Our university workshop supplies robot kits to school classes learning to program. We need a small wheeled floor robot with a bear's face that pupils assemble, load with their own code and change all year. It must drive, follow a dark line on a light floor, stop before a wall, show simple pictures, play tunes, wave two arms and take commands from the class's Android phones.

Pupils work at ordinary benches with school hand tools. The robot runs indoors on smooth, dry floors. It gets picked up by the head, however often we forbid it. A teacher must be able to stop all motion by hand without stopping the program. Worn or broken modules should be replaceable from common stock.

The lessons are written for the Arduino Nano, which must plug in and out: 43.2 x 17.8 mm, two rows of 15 pins at 2.54 mm pitch, rows 15.24 mm apart. Every one of its channels should be within a pupil's reach.

| Item | Target or limit |
|---|---|
| Yearly volume | 50 robots |
| Parts cost per robot | €75 at most |
| Tunnel on the practice course | 120 mm wide, 180 mm high |
| Length on the shelf, arms level, leads plugged in | 320 mm at most |
| Mass, ready to run | 370 g at most |
| Speed on a level floor | at least 0.2 m/s |
| Stall torque at each driven wheel and each arm joint | 0.15 N m |
| Load at an arm's tip | 20 g (a paper flag) |
| Supply | 5 V, charged from a USB charger |
| Running time | at least 60 minutes |
| Picked up by the head | own weight, doubled for the jerk |

The designer's answer:

**What the class does to it**

Driving is the easy load. At 370 g the robot weighs 3.6 N, and on a smooth floor it needs only a fraction of that to roll. The hard cases are a stalled joint, because pupils hold arms and wheels to see what happens, and the lift by the head, where everything behind the face hangs from it. Four stalled drives also set the supply.

**Drives and stance**

Geared motors would need a driver board and a second kind of drive for the arms. A 9 g micro servo has its driver inside and takes one three-pin plug. One that stalls at 0.15 N m at 4.8 V would give 0.147 N m at the 4.7 V that I estimate with all four held, 2% less than asked for. I use four that stall at 0.17 N m at 4.8 V: two that turn endlessly for the wheels and two with position control for the arms.

At 81 rpm a 60 mm wheel gives 81/60 x π x 0.06 = 0.25 m/s. A 40 mm wheel would give 0.17 m/s and miss the target. A stalled servo pushes 0.17/0.03 = 5.7 N at the tyre, more than the whole robot weighs, so on a smooth floor the wheels slip first.

Four wheels would have to scrub sideways in every turn. Two wheels and a ball castor turn on the spot. The castor stands 85.5 mm behind the axle. With the battery and boards over the tail, I put the centre of mass about 40 mm behind the axle, so the castor carries 40/85.5, nearly half the weight, and the face can stand ahead of the axle without tipping the robot.

Each wheel sits straight on its servo's spline. The middle of the tyre is only 2.7 mm outside the servo's bush, so I leave out a separate axle and bearing, which also helps to stay under €75. The bush carries the wheel alone and will wear. Whether it lasts a school year isn't shown: a running test must settle it before release, or the wheel needs its own bearing.

**One deck between the tyres**

The 120 mm tunnel fixes the width. The wheels take x = 43 to 51 mm on each side, which leaves 86 mm between them. A second deck would add a plate and posts and would hide the controller that pupils should see. One deck is enough if the 54 mm circuit board and a 23 mm stick power bank lie side by side. With 2.5 mm between them they need 79.5 mm, so the deck is 80 mm wide and clears each tyre by 3 mm.

The wheel servos lie on their sides under the deck, which puts its underside at 30 + 6.1 = 36.1 mm. The castor is 20 mm high. Two upright cheeks, 13.1 mm high, and a 3 mm plate fill the gap and keep the deck level. I run the cheeks forward as keels: each wheel servo seats with its bottom against one, which sets the wheels parallel, and their front ends back the face panel.

**The face carries the works**

The front panel holds an ultrasonic ranger as eyes, a buzzer as nose and an 8 x 8 lamp matrix as belly. The arm servos stand upright on its back. The 32 mm matrix sits between two servo cases 15.9 mm deep, 63.8 mm in all. A 65 mm panel leaves 0.6 mm on each side; at 60 mm they would collide.

Two tabs pass down through the deck. When someone lifts the robot by the head, the weight hangs about 70 mm behind the panel: 2 x 3.24 N x 0.07 m = 0.45 N m. The weakest lines run from the lower corners of the belly's opening to the tabs' shoulders, where 2 x 9.3 mm of wood is left: 450/(18.6 x 3²/6) = 16 MPa, against roughly 23 MPa for thin MDF in bending. The tail's droop presses the tabs back against the cheeks, so the glue doesn't take the bending alone. Against the straight pull out of the slots, 6.5 N, there is only glue and friction.

The line sensor hangs from the same tabs in a small clip. Its lenses are 5 mm above the floor, inside its 2 to 10 mm range, and 29 mm ahead of the axle.

**Arms that miss the wheels**

The arms swing in the same plane as the tyres, and one hanging straight down would hit its wheel. I place the 180° of travel from 60° below level to 120° above. The 21-tooth spline sets a horn only to within 8.6°; at half a tooth low the arm still clears the tyre by 6 mm. Raised, it passes the bear's ear with 5.7 mm between them.

A 20 g flag at 54 mm needs 0.011 N m. I allow a third of stall, 0.057 N m, for steady holding.

**Wood, at fifty a year**

The structure is eight flat pieces that fit in about 0.04 m² of sheet. Moulds never pay at this volume, and printing plates this size is slow. I laser-cut everything from 3 mm MDF. It has no grain, so the clip's 3 mm prongs have no weak direction in the sheet. Slots are 0.3 mm larger than their tabs, and scored lines 0.3 mm deep show pupils where the wheel servos go. Hot-melt joins the wood and most modules. M3 screws with lock nuts hold the board and the castor.

**Two supply rails**

Four stalled servos draw 4 x 0.7 = 2.8 A. A stock expansion shield would take that through the controller's 1 A diode. I therefore have a two-layer FR4 board made, with a servo rail of its own: the bank's 3 A USB-C outlet, a keyed inlet, a slide switch, then the servo channels. The switch stops all four drives while the program runs on.

The logic side takes 0.43 A at most, from the 1 A USB-A outlet through the controller and a resettable fuse, which isn't in the model yet. Together that is 3.23 A from a 3.4 A bank. A two-cell bank would run longer, but one more 46 g cell takes the robot to 376 g, over the limit, and there is no width for it.

Every servo case stands still, so no wire crosses a moving joint. The wheel servos' leads pass an eye in each cheek and come up through an opening in the deck. The USB lead is the 0.3 m size; it loops behind the tail, and a longer one would use up the shelf length.

**Order of assembly and service**

The board goes on first, because the castor plate later covers its nuts. Then come the castor stand, the wheel servos, the loaded panel, the clip and the line sensor. Radio, bank, controller, wheels and plugs follow. The arms come last, with power on, so that each horn meets a centred servo. The bank peels off on hook-and-loop tape, and the controller pulls out of its sockets. Glued modules must be prised off. To change the board, someone has to hold two nuts with thin pliers in a 13 mm gap.

**Check against the brief**

- Volume, 50: met; no piece needs its own tooling beyond the board's artwork.
- Cost, €75: not costed; a priced parts list is due before release. Sheet wood, four servos of one size, stock modules and glue serve it.
- Tunnel, 120 x 180 mm: met, 102.4 mm over the arms and 161 mm over the ears.
- Length, 320 mm: met, about 290 mm, of which nearly 100 mm is the lead's loop behind the deck. It can snag when the robot reverses. That stays open: the loop needs a tie, which the model lacks.
- Mass, 370 g: met by estimate, 330 g with wires.
- Speed, 0.2 m/s: met by calculation, 0.25 m/s without load; a load of a tenth of the stall torque would leave 0.23 m/s.
- Stall torque, 0.15 N m: met by estimate at the servos, 0.17 N m at 4.8 V. With all four held I estimate 4.7 V at the plugs, which gives 0.17 x 4.7/4.8 = 0.166 N m and leaves a tenth for my guess at the voltage; to be measured. These servos may cost more than 0.15 N m ones. The hot-melt between horn and arm must carry the same torque; test it with the arm held.
- Flag, 20 g: met, 0.011 of 0.057 N m.
- Supply: met, 5 V, charged through the USB-C outlet, once the servo lead is unplugged from it.
- Running time, 60 minutes: 2.6 Ah x 3.7 V x 0.85 = 8.2 Wh; (0.43 + 0.5) A x 5 V = 4.7 W; about 105 minutes. Met by estimate.
- Lift by the head: the wood takes a single lift, at 16 of 23 MPa. The notch effect of the opening's square corners and a year of lifts have still to be worked out; the glue is to be tested.
- Controller: met; it plugs into two 15-way sockets, and all 22 channels have their three pins beside it, some of them taken by the robot's own modules.
- Stop by hand: met; the slide switch cuts all four drives and leaves the controller running.
- Phone: an HC-06 Bluetooth module on the deck, which Android phones can pair with; to be tested.
- Spares from common stock: met for servos and modules; missed for the expansion board, which is made for this robot. Spare boards must be made with each batch, at a cost still to be worked out; would a stock of them in your workshop do instead? I need your answer before the boards are ordered.
- Pictures: met, with 8 x 8 lamps.
- Tunes: open; the parts list must still ask for a buzzer without its own oscillator, which would fix the pitch.
- Assembly by pupils: a class has to try it. The board needs soldering: by them, or by your workshop?
- Line and wall: to be tested. One sensor can follow only the line's edge, and eyes 139 mm up can miss low boxes.

Hot-melt also softens in a hot car, and bare MDF swells if it gets wet. Both suit a dry classroom and little else.

design.py (build123d, millimetres) builds the pieces and their assembly, and ends with product, the parts list, where each made piece names the folder of its shop programs. Its other words: bodies: what moves as one, the first standing still; joins: how the copies of a body hold; joints: a tree, each at 0 in the pose drawn; rolls: how it runs on the floor; cables: drawn only; order: each copy with the way it comes from, and how far; show: about six seconds of the product at work; along: threaded on before the wire is fixed; in_place: wound, tied or threaded where it sits; yearly: how many are made in a year; spec: the ratings, loads, sizes and flows of such a product; drives: what moves each axis; tools: tool points with their payload. Part 1 of 2:

FILE: design.py
"""A two-wheeled teaching robot of laser-cut MDF. The face looks toward -y; the robot's right is -x."""
from math import atan2, cos, degrees, radians, sin

from build123d import *


RIGHT, LEFT = -1, 1
SIDES = (RIGHT, LEFT)
ON = (Align.CENTER, Align.CENTER, Align.MIN)
UNDER = (Align.CENTER, Align.CENTER, Align.MAX)

# Sheet
T = 3  # MDF
PLAY = 0.3  # of a tab in its slot, and of a module in its hole
SCORE_W, SCORE_DEPTH = 0.3, 0.3
LEAD_IN = 0.5  # chamfer on the end of a tab
M3, M3_HOLE = 3, 3.4
NUT_FLATS, NUT_HEX_H, NUT_H = 5.5, 2.4, 4  # ISO 10511 M3
WASHER_D, WASHER_BORE, WASHER_T = 7, 3.2, 0.5  # ISO 7089 M3
M2, M2_HOLE = 2, 2.2

# Micro servo, 9 g class; z = 0 under its ears, the output on the z axis
SERVO_L, SERVO_W = 22.8, 12.2
SERVO_UP, SERVO_DOWN = 6.8, 15.9
SERVO_AXIS = 6.1  # from the nearer end of the case
SERVO_MID = SERVO_AXIS - SERVO_L / 2
SERVO_EARS, SERVO_EAR_T, SERVO_HOLES = 32.3, 2.5, 27.8
SERVO_SEAMS = (-1.2, -10.4)  # cap to body, body to bottom cover
SERVO_LEAD_Z = 4 - SERVO_DOWN
COLLAR_D, COLLAR_H, GEAR_COVER_D, BUSH_DEPTH = 11.6, 4, 5.6, 2
COLLAR_TOP = SERVO_UP + COLLAR_H
SPLINE_D, SPLINE_ROOT_D, SPLINE_TEETH, SPLINE_H = 4.8, 4.4, 21, 3  # 21T micro servo spline
SPLINE_TOP = COLLAR_TOP + SPLINE_H
SPLINE_THREAD, SPLINE_LEAD = 4.5, 0.3  # depth of the M2 thread, and the hub's lead-in
HUB_BASE = COLLAR_TOP + 0.5
HORN_D, HORN_TIP_D, HORN_REACH, HORN_T = 7, 4.2, 18, 1.5
HORN_TOP = SPLINE_TOP + 1.7
HORN_SEAT = SPLINE_TOP + 1  # under the screw's head
HORN_TIP = HORN_REACH - HORN_TIP_D / 2
HORN_HOLES, HORN_HOLE_PITCH, HORN_HOLE_D = 6, 2, 1

# Wheel, 60 x 8 for the micro servo's spline
WHEEL_D, WHEEL_W = 60, 8
RIM_D, RIM_BORE = 53, 49
RIDGE_W, RIDGE_H = 3, 1  # keeps the tyre on
RIM_BASE = 9.5  # from the servo's ears to the tyre's inner side
HUB_FACE = RIM_BASE + WHEEL_W - 1
SPOKES, SPOKE_T, SPOKE_ROOT_W, SPOKE_TIP_W, SPOKE_BAR = 5, 3, 8.5, 4.5, 2
HUB_R, HUB_BOSS_D, HUB_HOLE_PITCH = 9, 8, 12
HUB_SEAT, HUB_SEAT_D = SPLINE_TOP + 2, 6  # under the screw's head
TREAD_RIBS, TREAD_GROOVE, TREAD_DEPTH, TYRE_EDGE_R = 120, 0.6, 0.35, 1.5

# Axes
AXLE_Y, AXLE_Z = 29.5, WHEEL_D / 2
WHEEL_SERVO_X = 33.5
DECK_Z = AXLE_Z + SERVO_W / 2
DECK_TOP = DECK_Z + T
SHOULDER_Y, SHOULDER_Z = T + SERVO_W / 2, 90
ARM_L, ARM_W, ARM_ROOT = 50, 9, 4
ARM_POSE = {RIGHT: 45, LEFT: -20}  # degrees above level
ARM_LOWEST, ARM_SWEEP = -60, 180  # with its horn half a tooth low, the arm still clears the tyre by 6 mm
GLUE_FILM, GLUE_HEAD_D, GLUE_HEAD_H = 0.2, 1.5, 0.3  # hot-melt between horn and arm, and where it comes through the horn's holes
ARM_SEAT = HORN_TOP + GLUE_FILM

# Bear panel; heights from its lower edge
PANEL_W, PANEL_H, PANEL_LIFT = 65, 110, 2
PANEL_Z = DECK_TOP + PANEL_LIFT
NECK_Y, NECK_STEP = 55, 5
EAR, EAR_R, EAR_STEP, INNER_EAR = 20, 2, 6, 10
EYE_Y, EYE_PITCH, EYE_D = 98, 26, 16  # HC-SR04 ranger
NOSE_Y, NOSE_D = 79.5, 12
MOUTH_Y, MOUTH_W, MOUTH_SAG, MOUTH_R = 65.5, 24, 4.5, 0.8  # the width before its corners are rounded
BELLY_Y, MATRIX = 21.5, 32
TAB_X, TAB_W, TAB_L, TAB_SHOULDER = 14, 18, 24, 0.8
TAB_SCORE = 4.5  # above the tab's end
BEAD_R = 2.5  # hot-melt fillet along each tab

# Sensor clip
CLIP_W, CLIP_H, CLIP_BAR, PRONG_W, PRONG_H = 23, 9.5, 3.5, 3, 3.5
PRONG_X = (CLIP_W - PRONG_W) / 2
CLIP_Z = PANEL_Z - TAB_L
SLOT_PLAY = 0.2  # of the sensor's board between the bar and the lips under its edges

# Deck
DECK_W, DECK_FRONT, DECK_REAR = 80, 10, 145
LEDGE_W, LEDGE_FRONT = 63, -10
WINDOW_X, WINDOW_Y, WINDOW_W, WINDOW_L = 3, 60, 18, 10  # for the leads from below
DRIVER_X, DRIVER_Y, DRIVER_D = -6, 17, 7  # a screwdriver reaches the line sensor's trimmer through this hole

# Ball castor and its stand
CASTOR_Y, CASTOR_H, BALL_D = 115, 20, 15
CASTOR_L, CASTOR_W, CASTOR_HOLES, CASTOR_FLANGE_T = 50, 24, 40, 1.2
CUP_D, CUP_MOUTH_D, CUP_LIP = 21, 16, 4
FOOT_W, FOOT_L, FOOT_R = 42, 56, 4
CHEEK_X = WHEEL_SERVO_X - SERVO_DOWN - T / 2  # each wheel servo seats against a cheek
CHEEK_FRONT, CHEEK_REAR = T + PLAY / 2, CASTOR_Y + 18  # the front end backs the panel's tab
CHEEK_TAB_L, CHEEK_TAB_YS = 20, (78, CASTOR_Y)
CHEEK_EYE_Y, CHEEK_EYE_L, CHEEK_EYE_H = 51, 14, 5  # for the wheel servo's lead and plug
CHEEK_H = DECK_Z - CASTOR_H - T
CHEEK_Z = DECK_Z - CHEEK_H / 2

# Headers and plugs, 2.54 mm pitch with 0.64 mm square pins
PITCH, PIN, PIN_OUT, PIN_TAIL, PIN_HOLE = 2.54, 0.64, 6, 2.6, 1
PLUG_T, PLUG_L, PLUG_WIRE_DEPTH = 2.5, 14, 2
SOCKET_H = 8.5
PIN_GRIP = PIN - 0.03  # the opening that a pin is pressed into
SHELL_GRIP = 0.04  # how much a USB socket is tighter than its plug
PCB = 1.6

# Expansion board; places from its middle
BOARD_W, BOARD_L, BOARD_X, BOARD_Y = 54, 58, -13, 115
BOARD_STEP, BOARD_TONGUE = 2.5, (-22, 11)
SPACER_D, SPACER_H, BOARD_HOLE = 6, 2, 3.2
BOARD_Z = DECK_TOP + SPACER_H
BOARD_TOP = BOARD_Z + PCB
OPEN_HOLES = [(-23, 25), (-19.5, -25)]  # 4 from the edges
SCREWED_HOLES = [(23, 25), (8.5, -25)]
ANALOG_WAYS, ANALOG_Y = 8, -4 * PITCH
DIGITAL_WAYS, DIGITAL_Y = 14, -2 * PITCH
ROW_X = {"signal": 7.5 * PITCH, "supply": 6.5 * PITCH, "ground": 5.5 * PITCH}
BUS_WAYS, BUS_X, BUS_Y = 4, PITCH, -8.5 * PITCH
TAP_AT = (-9.5 * PITCH, 7.5 * PITCH)  # a single 5 V pin
EDGE_X, EDGE_WAYS, EDGE_YS = 9.5 * PITCH, 6, (-7 * PITCH, 0)  # spare solder holes
JACK_X, JACK_Y = -14.5, 16.5  # barrel socket 5.5 x 2.1, by its inner lug
JACK_W, JACK_L, JACK_H, JACK_FACE_T, JACK_MOUTH, JACK_AXIS = 9, 14.4, 11, 3.5, 13.7, 6.5
JACK_LUGS = [(0, 0, 0), (0, 6, 0), (-4.7, 3, 90)]
LUG_SLOT, LUG_W, LUG_T, CONTACT_T, JACK_RIVET_D = 3, 2.3, 0.8, 0.4, 3

# Servo supply: a keyed inlet, JST XH with 2 ways, and a slide switch
INLET_X, INLET_Y, INLET_PITCH = 22.2, 17.2, 2.5  # by its pins
INLET_L, INLET_W, INLET_H, INLET_WALL, INLET_FLOOR, INLET_BODY_Y = 7.4, 5.75, 7, 0.8, 2, -0.525
INLET_PLUG_H, INLET_PLAY, INLET_KEY_W, INLET_KEY_PITCH = 7.8, 0.1, 1, 3.5
SWITCH_X, SWITCH_Y, SWITCH_PITCH, SWITCH_PIN, SWITCH_HOLE = 14.3, 21.5, 4.7, 1.2, 1.6
SWITCH_L, SWITCH_W, SWITCH_H, SWITCH_TRAVEL = 12.7, 6.9, 8, 4
LEVER_L, LEVER_W, LEVER_H = 4, 3, 4

# Controller, Arduino Nano form
NANO_W, NANO_L, NANO_WAYS, NANO_ROWS, NANO_Y = 17.8, 43.2, 15, 6 * PITCH, 2.5 * PITCH
NANO_Z = BOARD_TOP + SOCKET_H + PITCH
MCU, MCU_Y, RESET_Y, LAMPS_Y, ICSP_Y = 7, 4, -6, -12, -19
MINI_W, MINI_H, MINI_IN, MINI_WALL = 6.8, 3, 6.5, 0.45  # USB mini-B
MINI_SOCKET_L, MINI_MOUTH = 9, NANO_L / 2 + 1.5
MINI_Z = PCB + MINI_WALL + MINI_H / 2

# Modules
RANGER_W, RANGER_H, CAN_H = 45, 20, 12
CAN_PROUD, CAN_BORE, MESH_DEPTH = 1.5, 12.6, 1
MESH_WIRES, MESH_PITCH, MESH_WIRE = 12, 1, 0.1
BUZZER_H, BUZZER_BOARD_L, BUZZER_BOARD_W, BUZZER_REACH = 8.5, 18.5, 15, 11.5
DOTS, DOT_PITCH, DOT_D = 8, 4, 3
MASK_T, MATRIX_T, MATRIX_GAP = 1.5, 7, 3
SENSOR_W, SENSOR_L, SENSOR_PROUD = 14, 32, 2.5
HEAD_W, HEAD_L, HEAD_H = 10.2, 5.8, 7  # TCRT5000
HEAD_Y, JOINT_D, JOINT_H = HEAD_L / 2 + 0.3, 1.6, 0.9  # its place on the board, and its four solder joints
RADIO_W, RADIO_L, RADIO_X, RADIO_Y = 16, 36, -24, 55
RADIO_CARD_W, RADIO_CARD_L, RADIO_CARD_T = 13, 27, 0.8
RADIO_CARD_Y = (RADIO_CARD_L - RADIO_L) / 2 + 1

# Power bank and its two leads
BANK_W, BANK_L, BANK_H, BANK_WALL, BANK_R = 23, 95, 22, 1.5, 3
BANK_X, BANK_Y = 28, 95
TAPE_W, TAPE_L, TAPE_T = 20, 75, 1.2  # hook-and-loop tape under the bank, which peels off for charging or changing
CELL_D, CELL_L, CONVERTER_L, CONVERTER_Z = 18.4, 65, 22, 11  # 18650 cell
USB_W, USB_H, USB_IN, USB_WALL = 12, 4.5, 9, 0.5  # USB-A
USB_Z = CONVERTER_Z + PCB + USB_WALL + USB_H / 2
USB_C_W, USB_C_H, USB_C_IN, USB_C_Z, USB_C_GRIP = 8.25, 2.4, 6.2, 6.5, (12, 6.4, 18)  # USB-C
USB_GRIP, MINI_GRIP, GRIP_GAP, RELIEF_L = (16, 8, 19), (11, 8, 20), 1.5, 8
USB_CABLE, JUMPER, SERVO_WIRE, FEED_WIRE = 4, 1.3, 1.1, 1.6

# Where each module's header meets its plug: pins along z, their row along x
RANGER_PORT = Plane((0, -RANGER_H / 2, -PCB - PITCH / 2), x_dir=(-1, 0, 0), z_dir=(0, -1, 0)).location
BUZZER_PORT = Plane((PITCH / 2 - BUZZER_REACH, 0, -PCB - PITCH), x_dir=(0, 1, 0), z_dir=(0, 0, -1)).location
MATRIX_PORT = Plane((0, MATRIX / 2 - PITCH / 2, -MATRIX_T - MATRIX_GAP - PCB - PITCH), x_dir=(1, 0, 0), z_dir=(0, 0, -1)).location
SENSOR_PORT = Plane((0, SENSOR_L, PITCH / 2), x_dir=(-1, 0, 0), z_dir=(0, 1, 0)).location
RADIO_PORT = Location((0, RADIO_L / 2 - 2, PCB + PITCH))


# ---------------------------------------------------------------- wooden pieces

def ear_outline(size, step):
    """A square about the origin, less its lower inner corner; all corners but the lower outer one are round."""
    with BuildSketch() as ear:
        Rectangle(size, size)
        with Locations((-size / 2, -size / 2)):
            Rectangle(2 * step, 2 * step, mode=Mode.SUBTRACT)
        fillet(ear.vertices().sort_by_distance((size, -size, 0))[1:], EAR_R)
    return ear.sketch


def mouth_outline():
    with BuildSketch() as mouth:
        with BuildLine():
            smile = ThreePointArc((-MOUTH_W / 2, 0), (0, -MOUTH_SAG), (MOUTH_W / 2, 0))
            Line(smile @ 1, smile @ 0)
        make_face()
        fillet(mouth.vertices(), MOUTH_R)
    return mouth.sketch


def panel_scores():
    """Middle lines of the scoring: each inner ear, each ear's root, each tab, and the neck."""
    at_ear = Location((PANEL_W / 2, PANEL_H))
    inner = ear_outline(INNER_EAR, INNER_EAR / 2).wire().moved(at_ear)
    edge, step = -EAR / 2, EAR_STEP - EAR / 2
    with BuildLine() as root:
        FilletPolyline((edge, 0), (edge, step), (step, step), (step, edge), (0, edge), radius=EAR_R)
    across_tab = Edge.make_line((CLIP_W / 2, TAB_SCORE - TAB_L), (TAB_X + TAB_W / 2, TAB_SCORE - TAB_L))
    lines = [inner, root.wire().moved(at_ear), Wire([across_tab])]
    neck = PANEL_W / 2 - 2 * NECK_STEP
    return [*lines, *(line.mirror(Plane.YZ) for line in lines), Wire([Edge.make_line((-neck, NECK_Y), (neck, NECK_Y))])]


def grooves(lines):
    """The scored bands along these middle lines."""
    bands = []
    for line in lines:
        if line.is_closed:
            bands.append(Face(line.offset_2d(SCORE_W / 2), [line.offset_2d(-SCORE_W / 2)]))
        else:
            bands.append(Face(line.offset_2d(SCORE_W / 2)))
    return bands


def make_bear_panel():
    with BuildPart() as panel:
        with BuildSketch() as outline:
            Rectangle(PANEL_W / 2, PANEL_H, align=Align.MIN)
            with Locations((PANEL_W / 2, PANEL_H)):
                add(ear_outline(EAR, EAR_STEP))
            with Locations((PANEL_W / 2, NECK_Y)):  # stepped notch at the shoulder
                Rectangle(2 * NECK_STEP, NECK_STEP, align=(Align.MAX, Align.MIN), mode=Mode.SUBTRACT)
                Rectangle(NECK_STEP, 2 * NECK_STEP, align=(Align.MAX, Align.MIN), mode=Mode.SUBTRACT)
            with Locations((TAB_X, 0)):
                Rectangle(TAB_W, TAB_L, align=(Align.CENTER, Align.MAX))
                Rectangle(TAB_W + 2 * TAB_SHOULDER, PANEL_LIFT, align=(Align.CENTER, Align.MAX))  # stands on the deck
            chamfer(outline.vertices().group_by(Axis.Y)[0], LEAD_IN)
            with Locations((PRONG_X, -TAB_L)):
                Rectangle(PRONG_W + PLAY, PRONG_H + PLAY / 2, align=(Align.CENTER, Align.MIN), mode=Mode.SUBTRACT)
            mirror(outline.sketch, about=Plane.YZ)
            with Locations(*[(side * EYE_PITCH / 2, EYE_Y) for side in SIDES]):
                Circle((EYE_D + PLAY) / 2, mode=Mode.SUBTRACT)
            with Locations((0, NOSE_Y)):
                Circle((NOSE_D + PLAY) / 2, mode=Mode.SUBTRACT)
            with Locations((0, MOUTH_Y)):
                add(mouth_outline(), mode=Mode.SUBTRACT)
            with Locations((0, BELLY_Y)):
                Rectangle(MATRIX + PLAY, MATRIX + PLAY, mode=Mode.SUBTRACT)
        extrude(amount=T)
        with BuildSketch(Plane.XY.offset(T)):
            add(grooves(panel_scores()))
        extrude(amount=-SCORE_DEPTH, mode=Mode.SUBTRACT)
    return panel.part


def deck_scores():
    """Middle lines of the wheel servos' seats."""
    seat = Wire.make_rect(SERVO_DOWN, SERVO_L)
    return [seat.moved(Location((side * (WHEEL_SERVO_X - SERVO_DOWN / 2), AXLE_Y + SERVO_MID))) for side in SIDES]


def make_deck():
    """Lies with its scored underside up."""
    with BuildPart() as deck:
        with BuildSketch(Plane((0, 0, T), x_dir=(-1, 0, 0), z_dir=(0, 0, -1))):
            with Locations((0, DECK_FRONT)):
                Rectangle(DECK_W, DECK_REAR - DECK_FRONT, align=(Align.CENTER, Align.MIN))
                Rectangle(LEDGE_W, DECK_FRONT - LEDGE_FRONT, align=(Align.CENTER, Align.MAX))
            with Locations(*[(side * TAB_X, T / 2) for side in SIDES]):
                Rectangle(TAB_W + PLAY, T + PLAY, mode=Mode.SUBTRACT)
            with Locations(*[(side * CHEEK_X, y) for side in SIDES for y in CHEEK_TAB_YS]):
                Rectangle(T + PLAY, CHEEK_TAB_L + PLAY, mode=Mode.SUBTRACT)
            with Locations((WINDOW_X, WINDOW_Y)):
                RectangleRounded(WINDOW_W, WINDOW_L, T, mode=Mode.SUBTRACT)
            with Locations((DRIVER_X, DRIVER_Y)):
                Circle(DRIVER_D / 2, mode=Mode.SUBTRACT)
            with Locations(*[(BOARD_X + x, BOARD_Y + y) for x, y in SCREWED_HOLES]):
                Circle(M3_HOLE / 2, mode=Mode.SUBTRACT)
        extrude(amount=T)
        with BuildSketch(Plane.XY.offset(T)):
            add(grooves(deck_scores()))
        extrude(amount=-SCORE_DEPTH, mode=Mode.SUBTRACT)
    return deck.part


def make_arm():
    with BuildPart() as arm:
        with BuildSketch():
            Rectangle(ARM_L, ARM_W, align=(Align.MIN, Align.CENTER))
        extrude(amount=T)
    return arm.part


def make_sensor_clip():
    with BuildPart() as clip:
        with BuildSketch() as outline:
            Rectangle(CLIP_W, CLIP_H, align=(Align.CENTER, Align.MAX))
            with Locations(*[(side * PRONG_X, 0) for side in SIDES]):
                Rectangle(PRONG_W, PRONG_H, align=(Align.CENTER, Align.MIN))
            chamfer(outline.vertices().group_by(Axis.Y)[-1], LEAD_IN)
            with Locations((0, -CLIP_BAR)):
                Rectangle(SENSOR_W + PLAY, PCB + SLOT_PLAY, align=(Align.CENTER, Align.MAX), mode=Mode.SUBTRACT)  # the board slides in from behind
                Rectangle(HEAD_W + PLAY, CLIP_H, align=(Align.CENTER, Align.MAX), mode=Mode.SUBTRACT)
                Rectangle(HEAD_W / 2 + JOINT_D + PLAY, JOINT_H + SLOT_PLAY, align=(Align.CENTER, Align.MIN), mode=Mode.SUBTRACT)  # over the solder joints
        extrude(amount=T)
    return clip.part


def make_castor_cheek():
    with BuildPart() as cheek:
        with BuildSketch() as outline:
            with Locations(*[(y, CHEEK_H / 2) for y in CHEEK_TAB_YS], (CASTOR_Y, -CHEEK_H / 2)):  # two tabs for the deck, one for the castor plate
                Rectangle(CHEEK_TAB_L, 2 * T)
            chamfer(outline.vertices(), LEAD_IN)
            with Locations((CHEEK_FRONT, 0)):
                Rectangle(CHEEK_REAR - CHEEK_FRONT, CHEEK_H, align=(Align.MIN, Align.CENTER))
            with Locations((CHEEK_EYE_Y, 0)):
                SlotOverall(CHEEK_EYE_L, CHEEK_EYE_H, mode=Mode.SUBTRACT)
        extrude(amount=T)
    return cheek.part


def make_castor_plate():
    with BuildPart() as plate:
        with BuildSketch():
            RectangleRounded(FOOT_W, FOOT_L, FOOT_R)
            with GridLocations(2 * CHEEK_X, 0, 2, 1):
                Rectangle(T + PLAY, CHEEK_TAB_L + PLAY, mode=Mode.SUBTRACT)
            with GridLocations(0, CASTOR_HOLES, 1, 2):
                Circle(M3_HOLE / 2, mode=Mode.SUBTRACT)
        extrude(amount=T)
    return plate.part


def make_glue_bead():
    with BuildPart() as bead:
        with BuildSketch():
            SlotOverall(TAB_W + 2 * TAB_SHOULDER, 2 * BEAD_R)
            split(bisect_by=Plane.XZ)
        revolve(axis=Axis.X, revolution_arc=-90)
    return bead.part


def make_horn_glue():
    """Covers the arm's whole width, rises round the horn's edge and is keyed in its holes."""
    with BuildPart() as glue:
        with BuildSketch(Plane.XY.offset(ARM_SEAT)):
            SlotCenterPoint((HORN_TIP / 2, 0), (HORN_TIP, 0), ARM_W)
        extrude(amount=-GLUE_FILM - HORN_T, taper=50)
        split(bisect_by=Plane.YZ.offset(ARM_ROOT))
        with Locations(*[(x, 0, HORN_TOP - HORN_T) for x in horn_holes()]):
            Cone(HORN_HOLE_D / 2, GLUE_HEAD_D / 2, GLUE_HEAD_H, align=UNDER)
        add(make_servo_horn(), mode=Mode.SUBTRACT)
    return glue.part


# ---------------------------------------------------------------- expansion board

def row(ways, pitch=PITCH):
    return [(n - (ways - 1) / 2) * pitch for n in range(ways)]


HEADERS = {  # x, y and ways of each row of pins; all run along y
    **{f"analog {name}": (-x, ANALOG_Y, ANALOG_WAYS) for name, x in ROW_X.items()},
    **{f"digital {name}": (x, DIGITAL_Y, DIGITAL_WAYS) for name, x in ROW_X.items()},
    "i2c": (-BUS_X, BUS_Y, BUS_WAYS),
    "serial": (BUS_X, BUS_Y, BUS_WAYS),
    "tap": (*TAP_AT, 1),
}
SOCKETS = [(side * NANO_ROWS / 2, NANO_Y, NANO_WAYS) for side in SIDES]
EDGE_ROWS = [(side * EDGE_X, y, EDGE_WAYS) for side in SIDES for y in EDGE_YS]
BOARD_OUTLINE = [
    (-BOARD_W / 2, BOARD_L / 2), (-BOARD_W / 2, BOARD_STEP - BOARD_L / 2),
    (BOARD_TONGUE[0] - BOARD_STEP, BOARD_STEP - BOARD_L / 2), (BOARD_TONGUE[0], -BOARD_L / 2),
    (BOARD_TONGUE[1], -BOARD_L / 2), (BOARD_TONGUE[1] + BOARD_STEP, BOARD_STEP - BOARD_L / 2),
    (BOARD_W / 2, BOARD_STEP - BOARD_L / 2), (BOARD_W / 2, BOARD_L / 2),
]


def make_expansion_board():
    with BuildPart() as board:
        with BuildSketch():
            Polygon(*BOARD_OUTLINE, align=None)
            with Locations(*[Location((JACK_X + x, JACK_Y + y), turn) for x, y, turn in JACK_LUGS]):
                SlotOverall(LUG_SLOT, PIN_HOLE, mode=Mode.SUBTRACT)
        extrude(amount=PCB)
        with Locations(*OPEN_HOLES, *SCREWED_HOLES):
            Hole(BOARD_HOLE / 2)
        with Locations(*[(x, y + along) for x, y, ways in [*HEADERS.values(), *SOCKETS, *EDGE_ROWS] for along in row(ways)]):
            Hole(PIN_HOLE / 2)
        with Locations(*[(INLET_X + x, INLET_Y) for x in row(2, INLET_PITCH)]):
            Hole(PIN_HOLE / 2)
        with Locations(*[(SWITCH_X, SWITCH_Y + y) for y in row(3, SWITCH_PITCH)]):
            Hole(SWITCH_HOLE / 2)
    return board.part


def make_header_bar(ways):
    """The plug seats on z = 0."""
    with BuildPart() as bar:
        with BuildSketch():
            Rectangle(ways * PITCH, PITCH)
            with GridLocations(PITCH, PITCH, ways + 1, 2):  # where the strip snaps
                Rectangle(PITCH / 4, PITCH / 4, rotation=45, mode=Mode.SUBTRACT)
            with GridLocations(PITCH, 0, ways, 1):
                Rectangle(PIN_GRIP, PIN_GRIP, mode=Mode.SUBTRACT)
        extrude(amount=-PITCH)
    return bar.part


def make_header_pins(ways, tail=PIN_TAIL, angled=False):
    """Angled pins turn toward -y behind the bar and end on the board."""
    back = PITCH + (PITCH / 2 if angled else tail)
    with BuildPart() as pins:
        with BuildSketch(Plane.XY.offset(-back)):
            with GridLocations(PITCH, 0, ways, 1):
                Rectangle(PIN, PIN)
        extrude(amount=back + PIN_OUT)
        if angled:
            with Locations(*[(x, 0, -back) for x in row(ways)]):
                Box(PIN, PITCH / 2, PIN, align=(Align.CENTER, Align.MAX, Align.MIN))
    return pins.part


def make_socket_strip():
    with BuildPart() as strip:
        Box(NANO_WAYS * PITCH, PLUG_T, SOCKET_H, align=ON)
        with Locations(*[(x, 0, SOCKET_H) for x in row(NANO_WAYS)]):
            Box(PIN_GRIP, PIN_GRIP, SOCKET_H, align=UNDER, mode=Mode.SUBTRACT)
            Box(2 * PIN, 2 * PIN, 0.5, align=UNDER, mode=Mode.SUBTRACT)
    return strip.part


def make_socket_contacts():
    with BuildPart() as contacts:
        with BuildSketch(Plane.XY.offset(-PIN_TAIL)):
            with GridLocations(PITCH, 0, NANO_WAYS, 1):
                Rectangle(PIN, PIN)
        extrude(amount=PIN_TAIL + SOCKET_H - PIN_OUT - 1)
    return contacts.part


def make_barrel_socket():
    with BuildPart() as socket:
        with BuildSketch(Plane.XZ.offset(-JACK_MOUTH)):
            Rectangle(JACK_W, JACK_AXIS, align=(Align.CENTER, Align.MIN))
            with Locations((0, JACK_AXIS)):
                Circle(JACK_W / 2 - 0.5)
        extrude(amount=JACK_L)
        with Locations((0, JACK_MOUTH)):
            Box(JACK_W, JACK_FACE_T, JACK_H, align=(Align.CENTER, Align.MAX, Align.MIN))
        with BuildSketch(Plane.XZ.offset(-JACK_MOUTH)):
            with Locations((0, JACK_AXIS)):
                Circle(6.3 / 2)  # takes a 5.5 x 2.1 plug
                Circle(2 / 2, mode=Mode.SUBTRACT)
        extrude(amount=9, mode=Mode.SUBTRACT)
    return socket.part


def make_barrel_lugs():
    with BuildPart() as lugs:
        with BuildSketch():
            with Locations(*[Location((x, y), turn) for x, y, turn in JACK_LUGS]):
                Rectangle(LUG_W, LUG_T)
        extrude(amount=-PIN_TAIL)
        with Locations(JACK_LUGS[-1][:2]):  # the switch contact runs up the side
            Box(CONTACT_T, LUG_W, JACK_AXIS - 1, align=ON)
        with BuildSketch(Plane.XZ.offset(JACK_L - JACK_MOUTH)):  # the centre pin's rivet on its strip
            Rectangle(LUG_W, JACK_AXIS, align=(Align.CENTER, Align.MIN))
            with Locations((0, JACK_AXIS)):
                Circle(JACK_RIVET_D / 2)
        extrude(amount=CONTACT_T)
    return lugs.part


def make_inlet():
    with BuildPart() as inlet:
        with Locations((0, INLET_BODY_Y)):
            Box(INLET_L, INLET_W, INLET_H, align=ON)
        with BuildSketch(Plane.XY.offset(INLET_FLOOR)):
            with Locations((0, INLET_BODY_Y)):
                Rectangle(INLET_L - 2 * INLET_WALL, INLET_W - 2 * INLET_WALL)
                with GridLocations(INLET_KEY_PITCH, 0, 2, 1):  # the plug's keys enter one wall only
                    Rectangle(INLET_KEY_W, INLET_W, align=(Align.CENTER, Align.MIN))
        extrude(amount=INLET_H, mode=Mode.SUBTRACT)
        with GridLocations(INLET_PITCH, 0, 2, 1):
            Box(PIN, PIN, INLET_FLOOR, align=ON, mode=Mode.SUBTRACT)
    return inlet.part


def make_inlet_pins():
    with BuildPart() as pins:
        with BuildSketch(Plane.XY.offset(-PIN_TAIL)):
            with GridLocations(INLET_PITCH, 0, 2, 1):
                Rectangle(PIN, PIN)
        extrude(amount=PIN_TAIL + INLET_H - 0.5)
    return pins.part


def make_inlet_plug():
    with BuildPart() as plug:
        with Locations((0, INLET_BODY_Y)):
            Box(INLET_L - 2 * INLET_WALL - INLET_PLAY, INLET_W - 2 * INLET_WALL - INLET_PLAY, INLET_PLUG_H, align=ON)
            with GridLocations(INLET_KEY_PITCH, 0, 2, 1):
                Box(INLET_KEY_W - 2 * INLET_PLAY, INLET_W / 2, INLET_PLUG_H, align=(Align.CENTER, Align.MIN, Align.MIN))
        chamfer(plug.edges().group_by(Axis.Z)[0], 0.3)
        with Locations((0, INLET_BODY_Y, INLET_PLUG_H)):
            Box(INLET_L, INLET_W - 2 * INLET_WALL - INLET_PLAY, 1, align=UNDER)  # finger grip
        with GridLocations(INLET_PITCH, 0, 2, 1):
            Box(PIN_GRIP, PIN_GRIP, INLET_H - INLET_FLOOR, align=ON, mode=Mode.SUBTRACT)
            with Locations((0, 0, INLET_PLUG_H)):
                Box(FEED_WIRE + 0.4, FEED_WIRE + 0.4, PLUG_WIRE_DEPTH, align=UNDER, mode=Mode.SUBTRACT)
    return plug.part


def make_switch():
    with BuildPart() as switch:
        Box(SWITCH_L - 0.4, SWITCH_W - 0.4, SWITCH_H, align=ON)
        with Locations((0, 0, SWITCH_H)):
            Box(SWITCH_L, SWITCH_W, SWITCH_H - 0.8, align=UNDER)  # steel frame
            Box(LEVER_L + SWITCH_TRAVEL + 0.2, LEVER_W + 0.2, 1, align=UNDER, mode=Mode.SUBTRACT)
        with GridLocations(SWITCH_PITCH, 0, 3, 1):
            Box(SWITCH_PIN, CONTACT_T, PIN_TAIL, align=UNDER)
    return switch.part


def make_switch_lever():
    with BuildPart() as lever:
        with Locations((-SWITCH_TRAVEL / 2, 0, SWITCH_H + LEVER_H)):
            Box(LEVER_L, LEVER_W, LEVER_H + 0.95, align=UNDER)
    return lever.part


def make_plug(ways):
    with BuildPart() as plug:
        Box(ways * PITCH - (PITCH - PLUG_T), PLUG_T, PLUG_L, align=ON)
        with GridLocations(PITCH, 0, ways, 1):
            Box(PIN_GRIP, PIN_GRIP, PIN_OUT + 0.5, align=ON, mode=Mode.SUBTRACT)
            with Locations((0, 0, PLUG_L)):
                Box(JUMPER + 0.4, JUMPER + 0.4, PLUG_WIRE_DEPTH, align=UNDER, mode=Mode.SUBTRACT)
            with Locations((0, PLUG_T / 2, 0.6 * PLUG_L)):
                Box(1.4, 0.8, 2.5, mode=Mode.SUBTRACT)  # latch window
    return plug.part


# ---------------------------------------------------------------- drives

def spline_section():
    with BuildSketch() as section:
        turn = 180 / SPLINE_TEETH
        Polygon(*[Vector((SPLINE_ROOT_D if k % 2 else SPLINE_D) / 2, 0).rotate(Axis.Z, k * turn) for k in range(2 * SPLINE_TEETH)], align=None)
    return section.sketch


def make_servo_case():
    with BuildPart() as case:
        with BuildSketch(Plane.XY.offset(-SERVO_DOWN)):
            with Locations((SERVO_MID, 0)):
                RectangleRounded(SERVO_L, SERVO_W, 0.6)
        extrude(amount=SERVO_DOWN + SERVO_UP)
        for z in SERVO_SEAMS:
            with BuildSketch(Plane.XY.offset(z)):
                with Locations((SERVO_MID, 0)):
                    Rectangle(SERVO_L, SERVO_W)
                    Rectangle(SERVO_L - 0.5, SERVO_W - 0.5, mode=Mode.SUBTRACT)
            extrude(amount=0.25, mode=Mode.SUBTRACT)
        with BuildSketch():  # ears, each with a slotted hole
            with Locations((SERVO_MID, 0)):
                RectangleRounded(SERVO_EARS, SERVO_W, 1)
                with GridLocations(SERVO_HOLES, 0, 2, 1):
                    Circle(M2 / 2, mode=Mode.SUBTRACT)
                with GridLocations(SERVO_EARS, 0, 2, 1):
                    Rectangle(SERVO_EARS - SERVO_HOLES, 1.1, mode=Mode.SUBTRACT)
        extrude(amount=SERVO_EAR_T)
        with BuildSketch(Plane.XY.offset(SERVO_UP)):  # covers of the output gear and of the middle gears
            Circle(COLLAR_D / 2)
            with Locations((-COLLAR_D / 2, 0)):
                Circle(GEAR_COVER_D / 2)
        extrude(amount=COLLAR_H)
        fillet(case.edges().group_by(Axis.Z)[-1], 0.4)
        with Locations((0, 0, COLLAR_TOP)):
            Hole(SPLINE_D / 2 + 0.05, BUSH_DEPTH)
        with Locations((SERVO_MID, 0, -SERVO_DOWN)):  # wells of the four case screws
            with GridLocations(SERVO_L - 3.2, SERVO_W - 3.2, 2, 2):
                Cylinder(1.1, 0.6, align=ON, mode=Mode.SUBTRACT)
        with Locations((SERVO_AXIS, 0, SERVO_LEAD_Z)):
            Box(3, 3 * SERVO_WIRE + 0.6, SERVO_WIRE + 0.6, mode=Mode.SUBTRACT)  # where the lead comes out
    return case.part


def make_servo_output():
    with BuildPart() as output:
        with Locations((0, 0, COLLAR_TOP - BUSH_DEPTH)):
            Cylinder(SPLINE_D / 2, BUSH_DEPTH + 0.3, align=ON)
        with BuildSketch(Plane.XY.offset(COLLAR_TOP)):
            add(spline_section())
        extrude(amount=SPLINE_H)
        with Locations((0, 0, SPLINE_TOP)):
            Hole(M2 / 2, SPLINE_THREAD)
    return output.part


def horn_holes():
    return [HORN_TIP - k * HORN_HOLE_PITCH for k in range(HORN_HOLES)]


def make_servo_horn():
    with BuildPart() as horn:
        with Locations((0, 0, HUB_BASE)):
            Cylinder(HORN_D / 2, HORN_TOP - HUB_BASE, align=ON)
        with BuildSketch(Plane.XY.offset(HORN_TOP)):
            Polygon((0, -HORN_D / 2 + 0.4), (HORN_TIP, -HORN_TIP_D / 2), (HORN_TIP, HORN_TIP_D / 2), (0, HORN_D / 2 - 0.4), align=None)
            with Locations((HORN_TIP, 0)):
                Circle(HORN_TIP_D / 2)
            with Locations(*[(x, 0) for x in horn_holes()]):
                Circle(HORN_HOLE_D / 2, mode=Mode.SUBTRACT)
        extrude(amount=-HORN_T)
        with BuildSketch(Plane.XY.offset(HUB_BASE)):
            add(spline_section())
        extrude(amount=SPLINE_TOP - HUB_BASE, mode=Mode.SUBTRACT)
        with Locations((0, 0, HUB_BASE)):
            Cone(SPLINE_ROOT_D / 2 + 2 * SPLINE_LEAD, SPLINE_ROOT_D / 2 - SPLINE_LEAD, 3 * SPLINE_LEAD, align=ON, mode=Mode.SUBTRACT)
        with Locations((0, 0, HORN_TOP)):
            CounterBoreHole(M2_HOLE / 2, SPLINE_D / 2, HORN_TOP - HORN_SEAT)
    return horn.part


def make_wheel():
    root, tip = HUB_R - 1, RIM_BORE / 2 + 0.5
    with BuildPart() as wheel:
        with BuildSketch(Plane.XZ):
            with Locations((RIM_BORE / 2, RIM_BASE + WHEEL_W / 2)):
                Rectangle((RIM_D - RIM_BORE) / 2, WHEEL_W, align=(Align.MIN, Align.CENTER))
            with Locations((RIM_D / 2, RIM_BASE + WHEEL_W / 2)):
                Rectangle(2 * RIDGE_H, RIDGE_W)
        revolve(axis=Axis.Z)
        chamfer([e for e in wheel.edges().filter_by(GeomType.CIRCLE) if abs(e.radius - RIM_BORE / 2) < 0.01], 0.6)
        with BuildSketch(Plane.XY.offset(HUB_FACE)):
            RegularPolygon(HUB_R, SPOKES, major_radius=False, rotation=180 / SPOKES)
            with PolarLocations(0, SPOKES):  # each spoke forks toward the hub
                Polygon((root, -SPOKE_ROOT_W / 2), (tip, -SPOKE_TIP_W / 2), (tip, SPOKE_TIP_W / 2), (root, SPOKE_ROOT_W / 2), align=None)
                fork = SPOKE_ROOT_W / 2 - SPOKE_BAR - 0.4
                Polygon((HUB_R + 1, -fork), (tip - 2, -0.4), (tip - 2, 0.4), (HUB_R + 1, fork), align=None, mode=Mode.SUBTRACT)
            with GridLocations(HUB_HOLE_PITCH, 0, 2, 1):
                Circle(M2_HOLE / 2, mode=Mode.SUBTRACT)
        extrude(amount=-SPOKE_T)
        with Locations((0, 0, HUB_BASE)):
            Cylinder(HUB_BOSS_D / 2, HUB_FACE - HUB_BASE, align=ON)
        with BuildSketch(Plane.XY.offset(HUB_BASE)):
            add(spline_section())
        extrude(amount=SPLINE_TOP - HUB_BASE, mode=Mode.SUBTRACT)
        with Locations((0, 0, HUB_BASE)):
            Cone(SPLINE_ROOT_D / 2 + 2 * SPLINE_LEAD, SPLINE_ROOT_D / 2 - SPLINE_LEAD, 3 * SPLINE_LEAD, align=ON, mode=Mode.SUBTRACT)
        with Locations((0, 0, HUB_FACE)):
            CounterBoreHole(M2_HOLE / 2, HUB_SEAT_D / 2, HUB_FACE - HUB_SEAT)
    return wheel.part


def make_tyre():
    with BuildPart() as tyre:
        with BuildSketch(Plane.XZ) as section:
            with Locations((RIM_D / 2, RIM_BASE + WHEEL_W / 2)):
                Rectangle((WHEEL_D - RIM_D) / 2, WHEEL_W, align=(Align.MIN, Align.CENTER))
                fillet(section.vertices().group_by(Axis.X)[-1], TYRE_EDGE_R)
                Rectangle(2 * RIDGE_H, RIDGE_W, mode=Mode.SUBTRACT)
        revolve(axis=Axis.Z)
        with BuildSketch(Plane.XY.offset(RIM_BASE)):
            with PolarLocations(WHEEL_D / 2, TREAD_RIBS, start_angle=180 / TREAD_RIBS):
                Rectangle(2 * TREAD_DEPTH, TREAD_GROOVE)
        extrude(amount=WHEEL_W, mode=Mode.SUBTRACT)
    return tyre.part


def make_castor_housing():
    with BuildPart() as housing:
        with BuildSketch(Plane.XY.offset(CASTOR_H)):
            SlotOverall(CASTOR_L, CASTOR_L - CASTOR_HOLES, rotation=90)
            Circle(CASTOR_W / 2)
            with GridLocations(0, CASTOR_HOLES, 1, 2):
                Circle(M3_HOLE / 2, mode=Mode.SUBTRACT)
        extrude(amount=-CASTOR_FLANGE_T)
        with BuildSketch(Plane.XZ):
            Polygon((0, CUP_LIP), (CUP_MOUTH_D / 2, CUP_LIP), (CUP_D / 2, BALL_D / 2), (CUP_D / 2, CASTOR_H), (0, CASTOR_H), align=None)
        revolve(axis=Axis.Z)
        with Locations((0, 0, BALL_D / 2)):
            Sphere(BALL_D / 2 + 0.05, mode=Mode.SUBTRACT)
    return housing.part


def make_castor_ball():
    with BuildPart() as ball:
        Sphere(BALL_D / 2)
    return ball.part


# ---------------------------------------------------------------- modules

def make_ranger_board():
    with BuildPart() as board:
        Box(RANGER_W, RANGER_H, PCB, align=UNDER)
        with GridLocations(RANGER_W - 4, RANGER_H - 4, 2, 2):
            Hole(M2 / 2)
    return board.part


def make_ranger_metal():
    with BuildPart() as metal:
        with GridLocations(EYE_PITCH, 0, 2, 1):
            Cylinder(EYE_D / 2, CAN_H, align=ON)
        fillet(metal.edges().group_by(Axis.Z)[-1], 0.6)
        with GridLocations(EYE_PITCH, 0, 2, 1):
            with Locations((0, 0, CAN_H)):
                Hole(CAN_BORE / 2, CAN_H - 1)
        with BuildSketch():
            with Locations((0, RANGER_H / 2 - 2.5)):
                SlotOverall(10, 3.6)  # crystal
        extrude(amount=3.5)
        with Locations(RANGER_PORT):
            add(make_header_pins(4, angled=True))
    return metal.part


def gauze():
    """The wires across one can."""
    with BuildSketch() as wires:
        with GridLocations(MESH_PITCH, 0, MESH_WIRES, 1):
            Rectangle(MESH_WIRE, CAN_BORE)
        with GridLocations(0, MESH_PITCH, 1, MESH_WIRES):
            Rectangle(CAN_BORE, MESH_WIRE)
        Circle(CAN_BORE / 2 - MESH_WIRE, mode=Mode.INTERSECT)
    return wires.sketch


def make_ranger_inserts():
    with BuildPart() as inserts:
        with GridLocations(EYE_PITCH, 0, 2, 1):
            with Locations((0, 0, 1)):
                Cylinder(CAN_BORE / 2, CAN_H - 1 - MESH_DEPTH, align=ON)
            with Locations((0, 0, CAN_H - MESH_DEPTH)):  # the transducer's dish
                Cone(CAN_BORE / 2 - 2.5, CAN_BORE / 2 - 0.4, 2.5, align=UNDER, mode=Mode.SUBTRACT)
        with BuildSketch(Plane.XY.offset(CAN_H - MESH_DEPTH)):
            with GridLocations(EYE_PITCH, 0, 2, 1):
                add(gauze(), rotation=45)
        extrude(amount=MESH_WIRE)
        with Locations((0, 1, -PCB)):
            with GridLocations(14, 0, 3, 1):
                Box(4, 8.7, 1.5, align=UNDER)  # driver, timer and amplifier
        with Locations(RANGER_PORT):
            add(make_header_bar(4))
    return inserts.part


def make_buzzer():
    with BuildPart() as buzzer:
        Cylinder(NOSE_D / 2, BUZZER_H, align=ON)
        fillet(buzzer.edges().group_by(Axis.Z)[-1], 0.4)
        with Locations((0, 0, BUZZER_H)):
            Hole(1.1, 2)
        with Locations((-BUZZER_REACH, 0)):
            Box(BUZZER_BOARD_L, BUZZER_BOARD_W, PCB, align=(Align.MIN, Align.CENTER, Align.MAX))
        with Locations(BUZZER_PORT):
            add(make_header_bar(3))
    return buzzer.part


def make_buzzer_pins():
    with BuildPart() as pins:
        with Locations(BUZZER_PORT):
            add(make_header_pins(3, tail=0))
    return pins.part


def make_matrix_mask():
    with BuildPart() as mask:
        with BuildSketch():
            Rectangle(MATRIX, MATRIX)
            with GridLocations(DOT_PITCH, DOT_PITCH, DOTS, DOTS):
                Circle(DOT_D / 2, mode=Mode.SUBTRACT)
        extrude(amount=-MASK_T)
    return mask.part


def make_matrix_lamps():
    with BuildPart() as lamps:
        with Locations((0, 0, -MASK_T)):
            Box(MATRIX, MATRIX, MATRIX_T - MASK_T, align=UNDER)
        with BuildSketch():
            with GridLocations(DOT_PITCH, DOT_PITCH, DOTS, DOTS):
                Circle(DOT_D / 2)
        extrude(amount=-MASK_T)
    return lamps.part


def make_matrix_board():
    with BuildPart() as board:
        with Locations((0, 0, -MATRIX_T - MATRIX_GAP)):
            Box(MATRIX, MATRIX, PCB, align=UNDER)
        with GridLocations(MATRIX - 6, MATRIX - 6, 2, 2):
            Hole(M3 / 2)
    return board.part


def make_matrix_driver():
    with BuildPart() as driver:
        with Locations((0, 0, -MATRIX_T - MATRIX_GAP)):
            Box(15.4, 7.5, 2.4, align=ON)  # MAX7219
            with GridLocations(0, 24, 1, 2):
                Box(DOTS * PITCH, PLUG_T, MATRIX_GAP, align=ON)  # sockets of the lamp block
        with Locations(MATRIX_PORT):
            add(make_header_bar(5))
    return driver.part


def make_matrix_pins():
    with BuildPart() as pins:
        with Locations(MATRIX_PORT):
            add(make_header_pins(5, tail=0))
    return pins.part


def make_sensor_board():
    with BuildPart() as board:
        Box(SENSOR_W, SENSOR_L, PCB, align=(Align.CENTER, Align.MIN, Align.MAX))
        with Locations((-3, SENSOR_L / 2)):
            Box(6.8, 6.8, 4.8, align=ON)  # trimmer
            with Locations((0, 0, 4.8)):
                Hole(1.6, 0.6)
    return board.part


def make_sensor_head():
    with BuildPart() as head:
        with Locations((0, HEAD_Y, -PCB)):
            Box(HEAD_W, HEAD_L, HEAD_H - 1, align=UNDER)
            fillet(head.edges().filter_by(Axis.Z), 0.8)
            Box(0.8, HEAD_L + 0.6, HEAD_H + 0.4, align=UNDER)  # screen between lamp and receiver
            with GridLocations(HEAD_W / 2, 0, 2, 1):
                Cylinder(1.5, HEAD_H, align=UNDER)
        with Locations((4, SENSOR_L / 2)):
            Box(4, 5, 1.5, align=ON)  # comparator
        with Locations((0, SENSOR_L / 4)):
            with GridLocations(PITCH, 0, 5, 1):
                Box(0.8, 1.6, 0.5, align=ON)  # resistors
        with Locations(SENSOR_PORT):
            add(make_header_bar(4))
    return head.part


def make_sensor_pins():
    with BuildPart() as pins:
        with Locations((0, HEAD_Y)):
            with GridLocations(HEAD_W / 2, PITCH, 2, 2):
                Cone(JOINT_D / 2, 0.3, JOINT_H, align=ON)  # the head's solder joints
        with Locations(SENSOR_PORT):
            add(make_header_pins(4, angled=True))
    return pins.part


def make_radio_board():
    with BuildPart() as board:
        Box(RADIO_W, RADIO_L, PCB, align=ON)
        with Locations((0, RADIO_CARD_Y, PCB)):
            Box(RADIO_CARD_W, RADIO_CARD_L, RADIO_CARD_T, align=ON)
    return board.part


def make_radio_chips():
    with BuildPart() as chips:
        with Locations((0, RADIO_CARD_Y - 2, PCB + RADIO_CARD_T)):
            Box(8, 8, 1, align=ON)
            with Locations((0, 9.5)):
                Box(8, 6, 1, align=ON)
        with Locations(RADIO_PORT):
            add(make_header_bar(4))
    return chips.part


def make_radio_pins():
    with BuildPart() as pins:
        with Locations((0, RADIO_CARD_Y + 3, PCB)):
            with GridLocations(RADIO_CARD_W + 0.8, 1.5, 2, 13):
                Box(0.8, 0.9, RADIO_CARD_T, align=ON)  # the card's solder joints
        with Locations(RADIO_PORT):
            add(make_header_pins(4, tail=0))
    return pins.part


NANO_PORTS = [Plane((side * NANO_ROWS / 2, 0, -PITCH), x_dir=(0, 1, 0), z_dir=(0, 0, -1)).location for side in SIDES]
ICSP_PORTS = [Location((0, ICSP_Y + side * PITCH / 2, PCB + PITCH)) for side in SIDES]


def make_controller_board():
    with BuildPart() as board:
        with BuildSketch():
            Rectangle(NANO_W, NANO_L)
            with GridLocations(NANO_ROWS, PITCH, 2, NANO_WAYS):
                Rectangle(PIN, PIN, mode=Mode.SUBTRACT)
            with GridLocations(NANO_ROWS, (NANO_WAYS + 1) * PITCH, 2, 2):
                Circle(0.8, mode=Mode.SUBTRACT)
        extrude(amount=PCB)
    return board.part


def make_controller_chips():
    with BuildPart() as chips:
        with Locations((0, MCU_Y, PCB)):
            Box(MCU, MCU, 1.2, rotation=(0, 0, 45), align=ON)  # ATmega328P
        with Locations((0, 8), (0, -12)):
            Box(4, 8, 1.6, align=UNDER)  # USB bridge and regulator
        with Locations(*NANO_PORTS):
            add(make_header_bar(NANO_WAYS))
        with Locations(*ICSP_PORTS):
            add(make_header_bar(3))
    return chips.part


def make_controller_metal():
    with BuildPart() as metal:
        with Locations((0, MINI_MOUTH, MINI_Z)):
            Box(MINI_W + 2 * MINI_WALL, MINI_SOCKET_L, MINI_H + 2 * MINI_WALL, align=(Align.CENTER, Align.MAX, Align.CENTER))
            Box(MINI_W - SHELL_GRIP, MINI_IN, MINI_H - SHELL_GRIP, align=(Align.CENTER, Align.MAX, Align.CENTER), mode=Mode.SUBTRACT)
        with Locations((0, MINI_MOUTH - MINI_IN / 2, MINI_Z)):
            with GridLocations(MINI_W / 2, 0, 2, 1):
                Box(0.6, MINI_IN - 2, MINI_H, align=ON, mode=Mode.SUBTRACT)  # slits beside the socket's spring
        with Locations((0, RESET_Y, PCB)):
            Box(6, 3.5, 1.8, align=ON)  # reset button
            Box(2.8, 1.4, 2.5, align=ON)
        with Locations((0, LAMPS_Y, PCB)):
            with GridLocations(PITCH, 0, 4, 1):
                Box(1.2, 2, 0.8, align=ON)  # the four lamps
        with BuildSketch(Plane.XY.offset(PCB)):  # the processor's legs
            with Locations((0, MCU_Y)):
                with PolarLocations(MCU / 2 + 0.5, 4, start_angle=45):
                    with GridLocations(0, 0.8, 1, 8):
                        Rectangle(1, 0.4)
        extrude(amount=0.5)
        with Locations(*NANO_PORTS):
            add(make_header_pins(NANO_WAYS, tail=PCB + 0.5))
        with Locations((0, 0, PCB)):
            with GridLocations(NANO_ROWS, PITCH, 2, NANO_WAYS):
                Cone(0.85, 0.5, 0.7, align=ON)  # solder joints
        with Locations(*ICSP_PORTS):
            add(make_header_pins(3, tail=0))
    return metal.part


# ---------------------------------------------------------------- supply

def make_bank_case():
    with BuildPart() as case:
        with BuildSketch():
            RectangleRounded(BANK_W, BANK_L, BANK_R)
        extrude(amount=BANK_H - BANK_WALL)
        with BuildSketch(Plane.XY.offset(BANK_WALL)):
            RectangleRounded(BANK_W - 2 * BANK_WALL, BANK_L - 2 * BANK_WALL, BANK_R - BANK_WALL)
        extrude(amount=BANK_H, mode=Mode.SUBTRACT)
        with Locations((0, BANK_L / 2, USB_Z)):
            Box(USB_W + 2 * USB_WALL, 2 * BANK_WALL, USB_H + 2 * USB_WALL, mode=Mode.SUBTRACT)  # outlet
        with Locations((0, BANK_L / 2, USB_C_Z)):
            Box(USB_C_W + 2 * USB_WALL, 2 * BANK_WALL, USB_C_H + 2 * USB_WALL, mode=Mode.SUBTRACT)  # USB-C outlet, which also takes the charger
    return case.part


def make_bank_lid():
    with BuildPart() as lid:
        with BuildSketch(Plane.XY.offset(BANK_H - BANK_WALL)):
            RectangleRounded(BANK_W, BANK_L, BANK_R)
        extrude(amount=BANK_WALL)
        fillet(lid.edges().group_by(Axis.Z)[-1], 1)
    return lid.part


def make_bank_cell():  # lies fast in the bought bank
    with BuildPart() as cell:
        with BuildSketch(Plane.XZ.offset(BANK_L / 2 - 2 * BANK_WALL)):
            with Locations((0, BANK_WALL + CELL_D / 2)):
                Circle(CELL_D / 2)
        extrude(amount=-CELL_L)
    return cell.part

def make_bank_converter():
    rear = (Align.CENTER, Align.MAX, Align.MIN)
    with BuildPart() as converter:
        with Locations((0, BANK_L / 2 - BANK_WALL, CONVERTER_Z)):
            Box(BANK_W - 2 * BANK_WALL, CONVERTER_L, PCB, align=rear)
        fillet(converter.edges().filter_by(Axis.Z), BANK_R - BANK_WALL)
        with Locations((0, BANK_L / 2 - CONVERTER_L + 2, CONVERTER_Z + PCB)):
            Cylinder(2.5, 3, align=ON)  # step-up coil
        with Locations((0, BANK_L / 2, USB_Z)):
            Box(USB_W + 2 * USB_WALL, USB_IN + 4, USB_H + 2 * USB_WALL, align=(Align.CENTER, Align.MAX, Align.CENTER))
            Box(USB_W - SHELL_GRIP, USB_IN, USB_H - SHELL_GRIP, align=(Align.CENTER, Align.MAX, Align.CENTER), mode=Mode.SUBTRACT)
        with Locations((0, BANK_L / 2 - BANK_WALL, USB_C_Z)):
            Box(USB_C_W + 2 * USB_WALL, USB_C_IN, CONVERTER_Z - USB_C_Z, align=rear)  # foot of the USB-C socket
        with BuildSketch(Plane.XZ.offset(-BANK_L / 2)):
            with Locations((0, USB_C_Z)):
                Rectangle(USB_C_W + 2 * USB_WALL, USB_C_H + 2 * USB_WALL)
        extrude(amount=USB_C_IN + BANK_WALL)
        with BuildSketch(Plane.XZ.offset(-BANK_L / 2)):
            with Locations((0, USB_C_Z)):
                SlotOverall(USB_C_W - SHELL_GRIP, USB_C_H - SHELL_GRIP)
        extrude(amount=USB_C_IN, mode=Mode.SUBTRACT)
    return converter.part


def make_tape():
    with BuildPart() as tape:
        Box(TAPE_W, TAPE_L, TAPE_T, align=UNDER)
    return tape.part


def make_usb_shell(wide, high, entry):
    """z = 0 is the socket's mouth."""
    with BuildPart() as shell:
        with BuildSketch(Plane.XY.offset(-entry)):
            Rectangle(wide, high)
        extrude(amount=entry + GRIP_GAP)
        with Locations((0, high / 5, -entry)):
            Box(wide - 1, high / 2.5, entry - 1, align=ON, mode=Mode.SUBTRACT)
    return shell.part


def make_usb_c_shell():
    with BuildPart() as shell:
        with BuildSketch(Plane.XY.offset(-USB_C_IN)):
            SlotOverall(USB_C_W, USB_C_H)
        extrude(amount=USB_C_IN + GRIP_GAP)
        with Locations((0, 0, -USB_C_IN)):
            Box(USB_C_W - 1.5, USB_C_H - 1.5, USB_C_IN - 1, align=ON, mode=Mode.SUBTRACT)
    return shell.part


def make_usb_grip(wide, high, long):
    with BuildPart() as grip:
        with BuildSketch(Plane.XY.offset(GRIP_GAP)):
            RectangleRounded(wide, high, 0.3 * high)
        extrude(amount=long)
        fillet(grip.edges().group_by(Axis.Z)[-1], 1)
        with Locations((0, 0, GRIP_GAP + long)):
            Cone(USB_CABLE / 2 + 1.2, USB_CABLE / 2 + 0.5, RELIEF_L, align=ON)  # strain relief
        with Locations((0, 0, GRIP_GAP + long / 2)):
            with Locations(*[(side * wide / 2, 0, z) for side in SIDES for z in (-3, -1, 1, 3)]):
                Box(0.8, high / 2, 0.9, mode=Mode.SUBTRACT)  # finger ribs
    return grip.part


# ---------------------------------------------------------------- fasteners

def make_pan_screw(d, length, head_d, head_h, flange_d=0):
    with BuildPart() as screw:
        Cylinder(head_d / 2, head_h, align=ON)
        fillet(screw.edges().group_by(Axis.Z)[-1], 0.5 * head_h)
        if flange_d:
            Cylinder(flange_d / 2, 0.4, align=ON)
        Cylinder(d / 2, length, align=UNDER)
        with Locations((0, 0, head_h)):  # cross recess
            Box(0.55 * head_d, 0.22 * d, 0.55 * head_h, align=UNDER, mode=Mode.SUBTRACT)
            Box(0.22 * d, 0.55 * head_d, 0.55 * head_h, align=UNDER, mode=Mode.SUBTRACT)
    return screw.part


def make_lock_nut():
    with BuildPart() as nut:
        with BuildSketch():
            RegularPolygon(NUT_FLATS / 2, 6, major_radius=False)
        extrude(amount=NUT_HEX_H)
        Cylinder(NUT_FLATS / 2 - 0.15, NUT_H, align=ON)  # collar round the nylon ring
        fillet(nut.edges().group_by(Axis.Z)[-1], 0.4)
        Hole(M3 / 2)
    return nut.part


def make_washer():
    with BuildPart() as washer:
        Cylinder(WASHER_D / 2, WASHER_T, align=ON)
        Hole(WASHER_BORE / 2)
    return washer.part


def make_spacer():
    with BuildPart() as spacer:
        Cylinder(SPACER_D / 2, SPACER_H, align=ON)
        Hole(BOARD_HOLE / 2)
    return spacer.part


# ---------------------------------------------------------------- places

def upright(y, z):
    """Parallel to the panel, the piece's z toward the front."""
    return Location((0, y, z), (90, 0, 0))


def shoulder(side, angle=90):
    """An arm servo's frame, its x so many degrees above level."""
    return Plane((side * PANEL_W / 2, SHOULDER_Y, SHOULDER_Z), x_dir=(0, -cos(radians(angle)), sin(radians(angle))), z_dir=(side, 0, 0)).location


def axle(side):
    return Plane((side * WHEEL_SERVO_X, AXLE_Y, AXLE_Z), x_dir=(0, 1, 0), z_dir=(side, 0, 0)).location


def on_board(x, y, z=0, turn=90):
    return Location((BOARD_X + x, BOARD_Y + y, BOARD_TOP + z), (0, 0, turn))


def header(name):
    return on_board(*HEADERS[name][:2], PITCH)


def channel(block, number, name="supply"):
    """A plug's seat across the three rows. A0 is at the rear, D0 at the front; the plug's x runs from signal to ground."""
    x, y, ways = HEADERS[f"{block} {name}"]
    return on_board(x, y - row(ways)[number], PITCH, 0) if block == "analog" else on_board(x, y + row(ways)[number], PITCH, 180)


ARM_AT = {side: shoulder(side, ARM_POSE[side]) for side in SIDES}
RANGER_AT = upright(CAN_H - CAN_PROUD, PANEL_Z + EYE_Y)
BUZZER_AT = upright(BUZZER_H, PANEL_Z + NOSE_Y)
MATRIX_AT = upright(0, PANEL_Z + BELLY_Y)
SENSOR_AT = Location((0, -SENSOR_PROUD, CLIP_Z - CLIP_BAR))
RADIO_AT = Location((RADIO_X, RADIO_Y, DECK_TOP))
NANO_AT = Location((BOARD_X, BOARD_Y + NANO_Y, NANO_Z))
BANK_AT = Location((BANK_X, BANK_Y, DECK_TOP + 2 * TAPE_T))
MINI_AT = NANO_AT * Location((0, MINI_MOUTH, MINI_Z), (-90, 0, 0))
USB_AT = BANK_AT * Location((0, BANK_L / 2, USB_Z), (-90, 0, 0))
USB_C_AT = BANK_AT * Location((0, BANK_L / 2, USB_C_Z), (-90, 0, 0))
INLET_AT = on_board(INLET_X, INLET_Y, turn=0)
INLET_PLUG_AT = INLET_AT * Location((0, 0, INLET_FLOOR))
SWITCH_AT = on_board(SWITCH_X, SWITCH_Y)
CASTOR_SCREW_YS = [CASTOR_Y + side * CASTOR_HOLES / 2 for side in SIDES]
NUT_SEATS = [*[Location((0, y, CASTOR_H + T)) for y in CASTOR_SCREW_YS], *[Location((BOARD_X + x, BOARD_Y + y, DECK_Z), (180, 0, 0)) for x, y in SCREWED_HOLES]]

SERVO_WAYS = {"analog": 1, "digital": 10}  # so many channels of each block, from 0, have the servo rail on their supply pin
RADIO_IN, RADIO_OUT = 5, 3  # the digital channels that drive the radio's input and read its output
CHANNELS = {"left arm": ("analog", 0), "right wheel": ("digital", 4), "left wheel": ("digital", 6), "right arm": ("digital", 8),
            "line sensor": ("digital", 10), "matrix": ("digital", 11)}
RANGER_WIRES = {"supply": (1, "supply"), "trigger": (2, "signal"), "echo": (3, "signal"), "ground": (3, "ground")}
